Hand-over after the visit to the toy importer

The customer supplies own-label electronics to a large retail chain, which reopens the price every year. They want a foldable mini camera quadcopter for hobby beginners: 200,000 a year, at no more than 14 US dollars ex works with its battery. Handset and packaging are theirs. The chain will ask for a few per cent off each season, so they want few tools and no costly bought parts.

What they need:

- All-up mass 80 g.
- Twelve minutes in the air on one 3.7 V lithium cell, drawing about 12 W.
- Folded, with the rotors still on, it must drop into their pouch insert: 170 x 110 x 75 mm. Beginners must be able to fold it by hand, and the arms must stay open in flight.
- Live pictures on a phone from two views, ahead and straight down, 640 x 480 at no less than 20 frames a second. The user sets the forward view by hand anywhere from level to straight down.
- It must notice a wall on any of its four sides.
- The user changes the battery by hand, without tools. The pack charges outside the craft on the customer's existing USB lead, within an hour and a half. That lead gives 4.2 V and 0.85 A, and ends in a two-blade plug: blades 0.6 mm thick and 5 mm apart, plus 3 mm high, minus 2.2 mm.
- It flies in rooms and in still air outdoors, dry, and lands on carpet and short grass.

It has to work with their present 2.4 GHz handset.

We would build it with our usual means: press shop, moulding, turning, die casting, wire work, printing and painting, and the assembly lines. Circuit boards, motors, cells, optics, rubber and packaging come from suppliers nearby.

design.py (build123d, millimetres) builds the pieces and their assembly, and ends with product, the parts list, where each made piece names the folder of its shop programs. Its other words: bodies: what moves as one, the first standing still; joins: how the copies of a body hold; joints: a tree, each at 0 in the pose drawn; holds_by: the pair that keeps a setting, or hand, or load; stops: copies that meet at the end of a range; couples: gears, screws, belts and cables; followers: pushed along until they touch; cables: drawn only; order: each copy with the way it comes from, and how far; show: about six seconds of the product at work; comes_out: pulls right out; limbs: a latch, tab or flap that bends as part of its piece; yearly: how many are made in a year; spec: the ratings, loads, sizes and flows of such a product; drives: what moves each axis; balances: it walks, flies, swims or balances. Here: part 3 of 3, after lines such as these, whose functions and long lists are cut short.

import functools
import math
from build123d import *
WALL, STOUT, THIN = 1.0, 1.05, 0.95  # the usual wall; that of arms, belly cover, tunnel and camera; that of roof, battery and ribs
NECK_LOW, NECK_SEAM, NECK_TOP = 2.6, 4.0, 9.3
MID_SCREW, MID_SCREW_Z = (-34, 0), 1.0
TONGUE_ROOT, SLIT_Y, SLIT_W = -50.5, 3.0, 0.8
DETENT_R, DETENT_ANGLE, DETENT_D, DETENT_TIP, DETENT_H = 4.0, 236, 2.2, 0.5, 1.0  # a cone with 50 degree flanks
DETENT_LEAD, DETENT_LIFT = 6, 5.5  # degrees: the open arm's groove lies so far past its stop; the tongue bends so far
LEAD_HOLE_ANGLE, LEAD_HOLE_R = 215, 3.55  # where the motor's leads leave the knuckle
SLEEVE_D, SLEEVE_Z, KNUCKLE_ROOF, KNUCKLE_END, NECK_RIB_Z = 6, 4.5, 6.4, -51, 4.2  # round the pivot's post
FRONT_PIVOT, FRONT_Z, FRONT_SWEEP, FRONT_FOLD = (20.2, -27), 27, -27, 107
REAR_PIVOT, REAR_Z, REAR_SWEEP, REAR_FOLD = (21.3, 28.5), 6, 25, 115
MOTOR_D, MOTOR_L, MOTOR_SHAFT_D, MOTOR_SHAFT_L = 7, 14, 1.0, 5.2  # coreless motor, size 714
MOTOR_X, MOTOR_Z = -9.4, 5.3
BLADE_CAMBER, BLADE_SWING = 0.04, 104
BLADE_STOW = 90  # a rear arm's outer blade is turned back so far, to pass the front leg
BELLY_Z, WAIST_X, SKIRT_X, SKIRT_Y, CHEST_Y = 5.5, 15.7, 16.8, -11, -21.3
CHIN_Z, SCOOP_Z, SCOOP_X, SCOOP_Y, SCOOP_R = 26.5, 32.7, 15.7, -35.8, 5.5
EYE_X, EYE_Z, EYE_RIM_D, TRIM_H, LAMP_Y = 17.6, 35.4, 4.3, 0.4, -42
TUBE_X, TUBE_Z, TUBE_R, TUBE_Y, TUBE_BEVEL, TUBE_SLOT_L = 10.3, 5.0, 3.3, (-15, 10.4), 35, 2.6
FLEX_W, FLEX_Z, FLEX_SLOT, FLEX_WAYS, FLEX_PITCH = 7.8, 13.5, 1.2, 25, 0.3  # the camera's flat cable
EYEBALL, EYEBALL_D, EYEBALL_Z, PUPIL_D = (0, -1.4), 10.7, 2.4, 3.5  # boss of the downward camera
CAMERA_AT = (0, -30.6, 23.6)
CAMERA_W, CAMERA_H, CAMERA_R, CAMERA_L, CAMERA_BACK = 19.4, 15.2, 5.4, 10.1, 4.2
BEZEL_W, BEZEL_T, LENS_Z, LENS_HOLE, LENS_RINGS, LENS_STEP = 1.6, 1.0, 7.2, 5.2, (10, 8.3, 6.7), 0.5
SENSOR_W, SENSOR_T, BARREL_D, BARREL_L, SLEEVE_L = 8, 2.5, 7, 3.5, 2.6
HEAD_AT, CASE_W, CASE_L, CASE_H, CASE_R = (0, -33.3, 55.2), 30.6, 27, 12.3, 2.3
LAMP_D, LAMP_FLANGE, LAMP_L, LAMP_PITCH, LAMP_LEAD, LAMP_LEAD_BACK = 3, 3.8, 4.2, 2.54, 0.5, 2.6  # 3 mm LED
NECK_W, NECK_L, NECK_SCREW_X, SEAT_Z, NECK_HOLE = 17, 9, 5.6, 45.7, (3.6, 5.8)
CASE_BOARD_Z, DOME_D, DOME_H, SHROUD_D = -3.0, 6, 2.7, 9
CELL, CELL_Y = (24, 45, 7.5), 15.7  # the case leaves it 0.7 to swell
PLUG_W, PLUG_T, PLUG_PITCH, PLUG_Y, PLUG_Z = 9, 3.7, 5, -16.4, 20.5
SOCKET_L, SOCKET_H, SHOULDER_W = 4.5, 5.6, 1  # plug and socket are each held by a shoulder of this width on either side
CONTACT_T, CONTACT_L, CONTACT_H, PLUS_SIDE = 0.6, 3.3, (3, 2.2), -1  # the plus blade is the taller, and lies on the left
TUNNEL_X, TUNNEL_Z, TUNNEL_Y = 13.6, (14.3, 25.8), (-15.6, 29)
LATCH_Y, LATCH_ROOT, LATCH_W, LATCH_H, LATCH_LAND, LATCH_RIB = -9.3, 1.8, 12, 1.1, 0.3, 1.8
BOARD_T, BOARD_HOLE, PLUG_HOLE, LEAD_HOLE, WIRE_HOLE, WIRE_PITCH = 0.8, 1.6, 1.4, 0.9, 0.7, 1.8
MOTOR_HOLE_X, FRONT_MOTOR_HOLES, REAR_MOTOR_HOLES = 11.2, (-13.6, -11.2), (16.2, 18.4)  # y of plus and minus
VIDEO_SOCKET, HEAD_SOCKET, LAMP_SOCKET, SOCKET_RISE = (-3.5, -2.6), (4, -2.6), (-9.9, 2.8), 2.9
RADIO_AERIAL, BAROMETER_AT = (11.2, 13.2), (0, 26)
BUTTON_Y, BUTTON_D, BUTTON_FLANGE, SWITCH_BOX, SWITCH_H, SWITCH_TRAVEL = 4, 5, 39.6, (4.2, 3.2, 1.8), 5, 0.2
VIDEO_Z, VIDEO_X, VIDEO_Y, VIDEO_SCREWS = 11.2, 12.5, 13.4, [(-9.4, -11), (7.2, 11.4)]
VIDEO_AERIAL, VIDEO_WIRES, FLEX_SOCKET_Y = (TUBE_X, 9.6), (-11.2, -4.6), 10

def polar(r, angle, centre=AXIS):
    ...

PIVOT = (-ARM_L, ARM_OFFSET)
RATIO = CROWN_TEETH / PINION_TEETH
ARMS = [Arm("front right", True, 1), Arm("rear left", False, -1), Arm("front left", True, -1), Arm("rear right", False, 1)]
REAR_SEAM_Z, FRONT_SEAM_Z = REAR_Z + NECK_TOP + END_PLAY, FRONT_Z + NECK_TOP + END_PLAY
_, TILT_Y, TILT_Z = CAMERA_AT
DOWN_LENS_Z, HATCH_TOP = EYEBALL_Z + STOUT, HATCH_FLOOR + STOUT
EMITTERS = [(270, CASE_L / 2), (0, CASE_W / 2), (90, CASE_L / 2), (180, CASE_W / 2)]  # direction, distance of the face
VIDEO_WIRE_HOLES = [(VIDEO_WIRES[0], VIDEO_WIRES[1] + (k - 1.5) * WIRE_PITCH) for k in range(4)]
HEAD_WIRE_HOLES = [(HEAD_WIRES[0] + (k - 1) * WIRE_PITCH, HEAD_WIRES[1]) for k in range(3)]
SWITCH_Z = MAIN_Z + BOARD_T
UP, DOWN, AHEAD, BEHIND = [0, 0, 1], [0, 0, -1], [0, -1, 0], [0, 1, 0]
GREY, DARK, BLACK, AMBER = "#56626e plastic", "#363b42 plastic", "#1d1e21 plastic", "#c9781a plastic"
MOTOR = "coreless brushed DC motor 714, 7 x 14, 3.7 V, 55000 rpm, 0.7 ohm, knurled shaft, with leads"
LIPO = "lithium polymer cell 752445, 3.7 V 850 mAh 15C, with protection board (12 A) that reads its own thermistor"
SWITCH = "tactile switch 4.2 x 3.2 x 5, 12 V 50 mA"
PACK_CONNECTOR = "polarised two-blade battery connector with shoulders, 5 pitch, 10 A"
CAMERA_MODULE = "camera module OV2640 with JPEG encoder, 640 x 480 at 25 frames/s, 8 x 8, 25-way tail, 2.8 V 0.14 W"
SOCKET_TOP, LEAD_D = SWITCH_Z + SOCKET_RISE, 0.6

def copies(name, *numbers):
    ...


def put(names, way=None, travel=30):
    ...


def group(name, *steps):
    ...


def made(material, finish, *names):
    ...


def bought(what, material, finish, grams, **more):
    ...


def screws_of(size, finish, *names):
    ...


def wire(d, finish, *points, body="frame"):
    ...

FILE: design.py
def motor_leads(arm):
    """Along the arm, round the pivot's post, up through the knuckle, in a slack loop for the fold, and on to the flight board."""
    body, leads = f"{arm.name} arm", []
    for k, colour in enumerate(("red", "blue") if arm.hand > 0 else ("white", "black")):
        s, (x, y) = 2 * k - 1, (MOTOR_HOLE_X, arm.lead_holes[k][1])
        inside = [((MOTOR_X - MOTOR_L, -0.9, MOTOR_Z + 0.6 * s), (-1, 0, 0)),
                  ((MID_SCREW[0], -2.9, 5.6 + 0.4 * s), (-1, 0, 0)),
                  ((-47, -2.7, 5.6 + 0.4 * s), (-1, 0.2, 0)),
                  ((*polar(LEAD_HOLE_R, 275, PIVOT), 5.7 + 0.35 * s), (-1, 0.15, 0)),
                  ((*polar(LEAD_HOLE_R, 240, PIVOT), 5.7 + 0.35 * s), (-0.85, 0.5, 0.2)),
                  *(((*polar(LEAD_HOLE_R, LEAD_HOLE_ANGLE + 6 * s, PIVOT), z), UP) for z in (KNUCKLE_ROOF + 0.4, NECK_TOP))]
        if arm.front:
            frame = [((*polar(4, 238, FRONT_PIVOT), FRONT_SEAM_Z + 2.2 + 0.4 * s), (-0.85, 0.5, 0)),
                     ((9.5, -24 + 0.8 * s, 38.5), (-0.3, 1, -0.2)), ((10.6 + 0.4 * s, y - 3, 35), (0.2, 1, -0.6))]
        else:
            frame = [((*polar(4, 115, REAR_PIVOT), REAR_SEAM_Z + 2.4 + 0.4 * s), (-0.9, -0.4, 0)),
                     ((15.2, 27, REAR_SEAM_Z + 2.4 + 0.4 * s), (0, -1, 0.1)), ((15.2, 23 - 0.5 * s, 21.5), (0, -0.5, 1)),
                     ((15.05, y + 2.5, 29.5), (0, -0.15, 1)), ((13.2, y + 0.8, 33.6), (-1, -0.4, 0))]
        through = [[body, arm.point(*p), arm.way(*d)] for p, d in inside]
        through += [["frame", [arm.side * p[0], *p[1:]], [arm.side * d[0], *d[1:]]] for p, d in (*frame, ((x, y, SWITCH_Z), DOWN))]
        leads.append({"d": LEAD_D, "finish": f"{colour} plastic", "through": through})
    return leads


def video_wire(k, colour):
    """Under the battery to the chest, up past the flight board's corner, and over to its socket."""
    (x, y), lane = VIDEO_WIRE_HOLES[k], VIDEO_WIRES[0] - 0.65 * k
    return wire(LEAD_D, f"{colour} plastic", ((x, y, VIDEO_Z + BOARD_T), UP), ((lane, y - 2.6, 13.4), AHEAD),
                ((lane, -15.6, 13.4), AHEAD), ((lane, -18.7, 17), UP), ((lane, -18.9, 33), UP), ((lane + 4.5, -13, 39.6), (1, 1.3, 0)),
                ((VIDEO_SOCKET[0] + 1.5 - k, VIDEO_SOCKET[1], SOCKET_TOP), DOWN))


def head_wire(k, colour):
    """Down through the neck and back under the roof, with two loops in the nose: it is plugged in while the upper body is 45 above its place."""
    (x, y), lane, (_, neck_y, seam), pole = HEAD_WIRE_HOLES[k], 0.7 * (k - 1), HEAD_AT, HEAD_SOCKET[0] + 1 - k
    loops = [((-5, -38), (-1, 0, 0)), ((-12, -31), BEHIND), ((-4, -24), (1, 0, 0)), ((3.5, -31), (0.4, -1, 0)),
             ((9, -39), (1, 0, 0)), ((13, -33), BEHIND), ((5.5, -17), (-0.3, 1, 0))]
    return wire(LEAD_D, f"{colour} plastic", ((x, neck_y + y, seam + CASE_BOARD_Z), (0, -1, -1)),
                ((lane, neck_y + 3.2, seam + CASE_BOARD_Z - 1.8), (0, -1, -0.6)), ((lane, neck_y, SEAT_Z - 1), DOWN),
                *(((*at, 40.3 + lane), way) for at, way in loops),
                ((pole, HEAD_SOCKET[1] - 7, 39), BEHIND), ((pole, HEAD_SOCKET[1], SOCKET_TOP), DOWN))


def lamp_wire(side, pole, colour):
    """From the eye, over the camera's hollow, to the socket."""
    lane = LAMP_SOCKET[0] + 2.4 + 0.6 * side + 0.3 * pole
    return wire(0.5, f"{colour} plastic", ((side * EYE_X + LAMP_PITCH / 2 * pole, LAMP_Y + 3, EYE_Z), BEHIND),
                ((side * 12 + 0.4 * pole, -33.5, 35.8), (-side, 0.9, 0)), ((side * 2 - 4 + 0.3 * pole, -22, 36), (-0.2, 1, 0)),
                ((lane, -4, 37.4), (-0.2, 1, 0)), ((LAMP_SOCKET[0] + 0.5 * pole, LAMP_SOCKET[1] + 0.3 * side, SOCKET_TOP), DOWN))


def flex_way(k):
    """One way of the flat cable: a loop behind the camera leaves slack for the tilt; then down the chest and in through its slot."""
    x = (k - (FLEX_WAYS - 1) / 2) * FLEX_PITCH
    camera = [((x, y, TILT_Z), BEHIND) for y in (TILT_Y - LENS_Z + BARREL_L + SENSOR_T, TILT_Y + CAMERA_BACK - 0.4)]
    frame = [((x, CHEST_Y - 2.5, SCOOP_Z - 1.9), BEHIND), ((x, CHEST_Y - 0.7, SCOOP_Z - 3.7), DOWN), ((x, CHEST_Y - 1, FLEX_Z + 1.7), DOWN),
             ((x, CHEST_Y + 0.8, FLEX_Z - 0.1), BEHIND), ((x, 0.3 - VIDEO_Y, VIDEO_Z + BOARD_T + 0.5), BEHIND)]
    way = wire(FLEX_PITCH, AMBER, *camera, body="camera")
    way["through"] += wire(FLEX_PITCH, AMBER, *frame)["through"]
    return way


def cell_lead(side, colour):
    return wire(1.3, f"{colour} plastic", ((side * 9, CELL_Y - CELL[1] / 2 - 1.2, 21.5), AHEAD),
                ((side * (PLUG_W / 2 + SHOULDER_W), -11.8, 21.5), (-side, 0, 0)), body="battery")


def hinge(name, on, at, axis, moves=None, **more):
    return {"name": name, "type": "hinge", "on": on, "moves": moves or name, "at": at, "axis": axis, **more}

def arm_facts(n, arm):
    """Bodies, joins, joints and assembly of arm number n."""
    name, hand, twin = arm.name, "A" if arm.hand > 0 else "B", 1 + (n + 1) % 2
    body, rotor, armature, swing, detent = (f"{name} {what}" for what in ("arm", "rotor", "motor", "fold", "detent"))
    shell, cover = f"Arm shell {hand}-{twin}", f"{'Front' if arm.front else 'Rear'} cover {hand}-1"
    motor, motor_shaft, motor_pad, pinion, crown, shaft, hub, plate = (
        f"{piece}-{n}" for piece in ("Motor", "Motor shaft", "Motor pad", "Pinion", "Crown gear", "Rotor shaft", "Hub", "Hub plate"))
    bushes, screws = copies("Bush", n, n + 4), [*copies("Pod screw", 3 * n - 2, 3 * n - 1, 3 * n), f"Arm screw-{n}"]
    blades, blade_screws = copies(f"Blade {hand}", 2 * twin - 1, 2 * twin), copies("Blade screw", 2 * n - 1, 2 * n)
    # Rotors are parked and blades turned back before an arm folds, only so that they pass; they don't lock it.
    after, spindle = {rotor: arm.parked}, [0, 0, -arm.hand]
    if arm.front:
        other = next(a for a in ARMS if a.side == arm.side and not a.front)
        after = {f"{other.name} rotor": other.parked, f"{other.name} fold": other.fold} | after
    else:
        after[f"{name} blade 1"] = BLADE_STOW
    y0, y1 = sorted((-6 * arm.hand, SLIT_Y * arm.hand))
    return {
        "bodies": {body: [shell, cover, motor, motor_pad, *bushes, *screws], armature: [motor_shaft, pinion],
                   rotor: [crown, shaft, hub, plate, *blade_screws], f"{name} blade 1": blades[:1], f"{name} blade 2": blades[1:]},
        "joins": [[motor_pad, cover, "glue"], *([*pair, "press"] for pair in (
            (bushes[0], shell), (bushes[1], cover), (pinion, motor_shaft), (crown, shaft), (hub, shaft)))],
        "joints": [
            hinge(swing, "frame", [*arm.pivot, arm.z + MOTOR_Z], [0, 0, arm.hand], body,
                  range=[0, arm.fold], after=after, holds_by=[cover, "Lower body-1"]),
            hinge(rotor, body, arm.point(0, 0, MOTOR_Z), spindle),
            hinge(armature, body, arm.point(MOTOR_X, 0, MOTOR_Z), arm.way(-arm.hand, 0, 0)),
            *(hinge(f"{name} blade {k}", rotor, tuple(place.position), spindle, range=[-BLADE_SWING, BLADE_SWING], holds_by="load")
              for k, place in enumerate(arm.blades, 1))],
        "stops": [{"joint": swing, "at": at, "between": [shell, "Lower body-1"]} for at in (0, arm.fold)],
        "couples": [{"follows": armature, "drive": rotor, "ratio": RATIO, "between": [pinion, crown]}],
        # Through 4 : 1 at 88 %, 1.2 A give the rated torque and 1.9 A the peak. The rotor hovers at 6,650 rpm with 2.0 mN m;
        # at full throttle the four lift 1.7 times the weight on a fresh cell (8,700 rpm), and 1.45 times at 3.7 V (8,000 rpm).
        "drives": [{"joint": rotor, "by": [motor, motor_shaft], "rated": 0.0024, "peak": 0.004, "speed": 51600, "brake": False}],
        "limbs": [{"name": detent, "of": cover, "box": [[-65, y0, NECK_LOW - DETENT_H - 0.4], [TONGUE_ROOT, y1, NECK_LOW + 2]],
                   "at": arm.point(TONGUE_ROOT, 0, (NECK_LOW + NECK_SEAM) / 2), "axis": arm.way(0, arm.hand, 0), "range": [0, DETENT_LIFT]}],
        "followers": [{"joint": detent, "between": [detent, "Lower body-1"], "toward": -1}],
        "cables": motor_leads(arm),
        "arm steps": [
            group(f"{name} gear", put(shaft), put(crown, DOWN, 12)),
            group(armature, put([motor, motor_shaft]), put(pinion, arm.way(1, 0, 0), 8)),
            group(f"{name} cover", put(cover), put(bushes[1], UP, 8), put(motor_pad, UP, 8)),
            group(body, put(shell), put(bushes[0], DOWN, 14), put(f"@{name} gear", DOWN, 22), put(f"@{armature}", DOWN, 14),
                  put(f"@{name} cover", DOWN, 12), put(screws, DOWN, 12)),
            put(f"@{body}", UP, 45)],
        "rotor steps": [
            group(rotor, put(plate), put(blades, DOWN, 8), put(hub, DOWN, 10), put(blade_screws, DOWN, 10)),
            put(f"@{rotor}", UP, 12)]}


FACTS = [arm_facts(n, arm) for n, arm in enumerate(ARMS, 1)]


def of_arms(key):
    return [item for facts in FACTS for item in facts[key]]


def spin(turns):
    return {f"{arm.name} rotor": 360 * turns + arm.parked for arm in ARMS}


def fold(front, share):
    return {f"{arm.name} fold": share * arm.fold for arm in ARMS if arm.front == front}


def stow(share):
    return {f"{arm.name} blade 1": share * BLADE_STOW for arm in ARMS if not arm.front}


TUBES, EMITTER_COPIES, TILT_PADS = copies("Emitter tube", 1, 2, 3, 4), copies("Infrared emitter", 1, 2, 3, 4), copies("Tilt pad", 1, 2)

product = {
    "name": "Folding mini camera quadcopter",
    "yearly": 200000,
    "balances": True,
    "pieces": {
        **made("ABS", GREY, "Lower body", "Belly cover", "Arm shell A", "Arm shell B", "Camera front", "Camera back"),
        **made("ABS", GREY, "Front cover A", "Front cover B", "Rear cover A", "Rear cover B"),
        **made("ABS", DARK, "Upper body", "Power button", "Battery tray", "Battery lid"),
        **made("ABS", BLACK, "Battery tunnel", "Hub", "Hub plate", "Emitter tube"),
        **made("ABS", "#414954 plastic", "Head base", "Head lid"),
        **made("ABS", "#b5282d plastic", "Camera bezel"),
        **made("PC", "#4a5560 plastic", "Nose insert"),
        **made("PC", "#30141a plastic", "Receiver dome"),
        **made("PP", "#2b2c30 plastic", "Blade A", "Blade B"),
        **made("PA6", "white plastic", "Pinion"),
        **made("acetal (POM)", "white plastic", "Crown gear"),
        **made("stainless steel 304", "stainless steel", "Rotor shaft"),
        **made("rubber", "black rubber", "Motor pad", "Tilt pad"),
        **made("foam", "dark grey foam", "Barometer foam", "Barometer cap"),
        **made("FR4", "#17703c plastic", "Flight board", "Video board", "Obstacle board"),
        **screws_of("1.4x4", "chrome", "Arm screw", "Flight board screw", "Video board screw"),
        **screws_of("1.4x5", "chrome", "Blade screw", "Tunnel screw", "Neck screw"),
        **screws_of("1.4x5", "blackened steel", "Head screw"),
        **screws_of("1.4x6", "chrome", "Pod screw"),
        **screws_of("1.7x6", "blackened steel", "Body screw"),
        **screws_of("1.7x8", "blackened steel", "Pivot screw"),
        "Motor": bought(MOTOR, "steel", "nickel", 2.2),
        "Motor shaft": bought(MOTOR, "steel", "steel", 0.1),
        "Bush": bought("oiled sintered bronze bush 1.5 x 3 x 2", "sintered bronze", "bronze", 0.07),
        "Camera module": bought(CAMERA_MODULE, "PC", "black plastic", 0.35),
        "Infrared emitter": bought("infrared LED 3 mm, 940 nm, 1.3 V 20 mA, 0.03 W", "acrylic", "#20222c plastic", 0.1),
        "Lamp": bought("white LED 3 mm, 3 V 20 mA", "acrylic", "clear", 0.1),
        "Switch": bought(SWITCH, "PA6", "steel", 0.05),
        "Switch plunger": bought(SWITCH, "PA6", "black plastic", 0.01),
        "Battery plug": bought(f"{PACK_CONNECTOR}, plug", "PA6", "black plastic", 0.7),
        "Battery socket": bought(f"{PACK_CONNECTOR}, socket", "PA6", "black plastic", 0.35),
        "Cell": bought(LIPO, "aluminium", "aluminium", 16)},
    "bodies": {
        "frame": ["Lower body-1"], **{name: members for facts in FACTS for name, members in facts["bodies"].items()},
        "camera": ["Camera front-1", "Camera back-1", "Camera bezel-1", "Camera module-1", *TILT_PADS],
        "battery": ["Battery tray-1", "Battery lid-1", "Battery socket-1", "Cell-1"],
        "button": ["Power button-1", "Switch plunger-1"]},
    "joins": [
        *of_arms("joins"),
        *([copy, "Camera front-1", "glue"] for copy in ("Camera back-1", "Camera bezel-1", "Camera module-1")),
        *([copy, "Camera back-1", "glue"] for copy in TILT_PADS),
        ["Camera module-2", "Belly cover-1", "glue"], ["Receiver dome-1", "Head lid-1", "glue"],
        *([emitter, "Obstacle board-1", "solder"] for emitter in EMITTER_COPIES),
        *([lamp, "Lower body-1", "glue"] for lamp in copies("Lamp", 1, 2)),
        ["Switch-1", "Flight board-1", "solder"], ["Battery plug-1", "Flight board-1", "solder"],
        ["Barometer foam-1", "Flight board-1", "glue"], ["Barometer cap-1", "Barometer foam-1", "glue"],
        ["Power button-1", "Switch plunger-1", "press"],
        ["Battery lid-1", "Battery tray-1", "glue"],  # solvent cement
        ["Cell-1", "Battery tray-1", "glue"]],  # double-sided tape
    "joints": [
        *of_arms("joints"),
        hinge("camera tilt", "frame", CAMERA_AT, [1, 0, 0], "camera", range=[0, 90], holds_by=["Tilt pad-1", "Lower body-1"]),
        {"name": "battery", "type": "slide", "on": "frame", "moves": "battery", "at": [0, 0, PLUG_Z], "axis": BEHIND,
         "range": [0, 56], "comes_out": True, "holds_by": ["Battery lid-1", "Battery tunnel-1"]},
        # The switch's own dome pushes the button back.
        {"name": "button", "type": "slide", "on": "frame", "moves": "button", "at": [0, BUTTON_Y, BUTTON_FLANGE], "axis": DOWN,
         "range": [0, SWITCH_TRAVEL], "holds_by": "hand"}],
    "stops": [
        *of_arms("stops"),
        {"joint": "camera tilt", "at": 0, "between": ["Camera back-1", "Lower body-1"]},
        {"joint": "camera tilt", "at": 90, "between": ["Camera front-1", "Lower body-1"]}],
    "couples": of_arms("couples"),
    "drives": of_arms("drives"),
    "limbs": [
        *of_arms("limbs"),
        {"name": "battery latch", "of": "Battery tunnel-1",
         "box": [[-LATCH_W / 2 - 0.5, LATCH_Y - 3, TUNNEL_Z[1] - LATCH_H - 0.2], [LATCH_W / 2 + 0.5, LATCH_ROOT, TUNNEL_Z[1] + 1.5]],
         "at": [0, LATCH_ROOT, TUNNEL_Z[1] + STOUT / 2], "axis": [-1, 0, 0], "range": [0, 5.1]}],
    "followers": [*of_arms("followers"), {"joint": "battery latch", "between": ["battery latch", "Battery lid-1"], "toward": -1}],
    # VBAT: the cell, 3.7 V, 3.2 A in hover and 8.2 A at most, through its protection board and the blade connector J1.
    # Plus lies on the left blade, in the pack as on the board. The pack is charged outside the craft, in that same socket,
    # by the set's USB lead, whose plug holds the charger (4.2 V, 0.85 A).
    # VSW: VBAT behind the power latch Q5, which the button closes and the controller holds; 0.5 A for logic, video, head and lamps.
    # 3V0: regulator U5 on the flight board, 40 mA, for controller, inertial sensor, barometer and radio.
    # 3V3, 2V8 and 1V2: regulators on the video board, 0.35 A. The cameras send JPEG frames, 6 Mbit/s, which its controller passes on.
    # Motors: front right Q1 and J2, rear left Q2 and J3, front left Q3 and J4, rear right Q4 and J5; up to 1.9 A each at full throttle,
    # by two soldered leads through the knuckle. Their return passes the shunt R12; the controller staggers the four pulses, so that it
    # reads each motor's current, and stops all four when one draws over 2.6 A for 0.3 s (a jammed one draws 3 to 4.4 A).
    # Video board: J6, four wires. Obstacle head: J7, three wires. Lamps: J8.
    # Flight board and video board each have a quarter-wave wire aerial, whose far end is free.
    # There are no brakes or encoders. Pull-downs hold the gates off when the controller stops; pulling the battery isolates everything.
    "cables": [
        *of_arms("cables"),
        *(video_wire(k, colour) for k, colour in enumerate(("red", "black", "yellow", "white"))),
        *(head_wire(k, colour) for k, colour in enumerate(("red", "black", "yellow"))),
        *(lamp_wire(side, pole, colour) for side in (-1, 1) for pole, colour in ((1, "red"), (-1, "black"))),
        *map(flex_way, range(FLEX_WAYS)),
        wire(0.15, AMBER, ((0, EYEBALL[1] + SENSOR_W / 2, DOWN_LENS_Z + BARREL_L + SENSOR_T - 0.2), BEHIND),
             ((0, VIDEO_Y - 0.5, 10), BEHIND), ((0, VIDEO_Y + 1.1, 11.3), UP), ((0, VIDEO_Y - 0.8, 12.5), AHEAD)),
        wire(LEAD_D, "white plastic", ((*RADIO_AERIAL, SWITCH_Z), UP), ((8.6, 15, 34.6), (-1, 1, 0.1)),
             ((6, 22, 34.8), BEHIND), ((6, 36, 32.5), BEHIND)),
        wire(LEAD_D, "black plastic", ((*VIDEO_AERIAL, VIDEO_Z), DOWN), ((TUBE_X, 4, 4.6), AHEAD), ((TUBE_X, TUBE_Y[0] + 0.5, 4.6), AHEAD)),
        cell_lead(PLUS_SIDE, "red"), cell_lead(-PLUS_SIDE, "black")],
    "order": [
        put("Lower body-1"),
        group("camera front", put("Camera front-1"), put("Camera bezel-1", AHEAD, 6), put("Camera module-1", BEHIND, 12)),
        group("video unit", put("Belly cover-1"), put("Camera module-2", UP, 12), put("Video board-1", UP, 8),
              put(copies("Video board screw", 1, 2), UP, 8)),
        put("@video unit", UP, 45),
        group("camera back", put("Camera back-1"), put(TILT_PADS, AHEAD, 8)),
        {"put": ["@camera back"], "path": [[0, 3.0, 0], [0, 0, -25]]},
        put("@camera front", AHEAD, 30),
        put("Battery tunnel-1", UP, 40), put(copies("Tunnel screw", 1, 2, 3, 4), UP, 30), put("Body screw-2", DOWN, 16),
        group("flight board", put("Flight board-1"), put(["Switch-1", "Switch plunger-1"], UP, 6), put("Battery plug-1", DOWN, 6),
              put("Barometer foam-1", UP, 6), put("Barometer cap-1", UP, 6), put("Power button-1", UP, 6)),
        put("@flight board", UP, 30), put(copies("Flight board screw", 1, 2, 3, 4), UP, 14),
        {"put": copies("Lamp", 1, 2), "path": [[0, 5, 0], [0, 0, 15]]},
        put("Nose insert-1", UP, 14),
        *(step for n in (1, 3, 0, 2) for step in FACTS[n]["arm steps"]),
        group("obstacle board", put("Obstacle board-1"), put(EMITTER_COPIES, UP, 8),
              *(put(tube, (*polar(1, angle), 0), 8) for tube, (angle, _) in zip(TUBES, EMITTERS))),
        group("head lid", put("Head lid-1"), put("Receiver dome-1", DOWN, 12)),
        group("obstacle head", put("Head base-1"), put("@obstacle board", UP, 12), put("@head lid", UP, 12),
              put(copies("Head screw", 1, 2, 3, 4), DOWN, 12)),
        group("upper body", put("Upper body-1"), put("@obstacle head", UP, 10), put(copies("Neck screw", 1, 2), DOWN, 30)),
        put("@upper body", UP, 40), put([*copies("Pivot screw", 1, 2, 3, 4), "Body screw-1"], DOWN, 16),
        *of_arms("rotor steps"),
        group("battery", put("Battery tray-1"), put("Cell-1", UP, 12), put("Battery socket-1", UP, 10), put("Battery lid-1", UP, 8)),
        put("@battery", BEHIND, 60)],
    "show": [
        {"move": spin(4) | {"camera tilt": 90}, "seconds": 2, "steady": True},
        {"move": fold(False, 1) | stow(1) | {"camera tilt": 0}, "seconds": 0.7},
        {"move": fold(True, 1) | stow(0), "seconds": 0.7},
        {"move": fold(True, 0) | stow(1), "seconds": 0.7},
        {"move": fold(False, 0) | stow(0), "seconds": 0.7},
        {"move": spin(8) | {"camera tilt": 40}, "light": True, "seconds": 1.6, "steady": True}],
    # Mass; as drawn it weighs 92 g
    "spec": {"grams": 80, "volts": 3.7, "watts": 12, "run_hours": 0.2}}
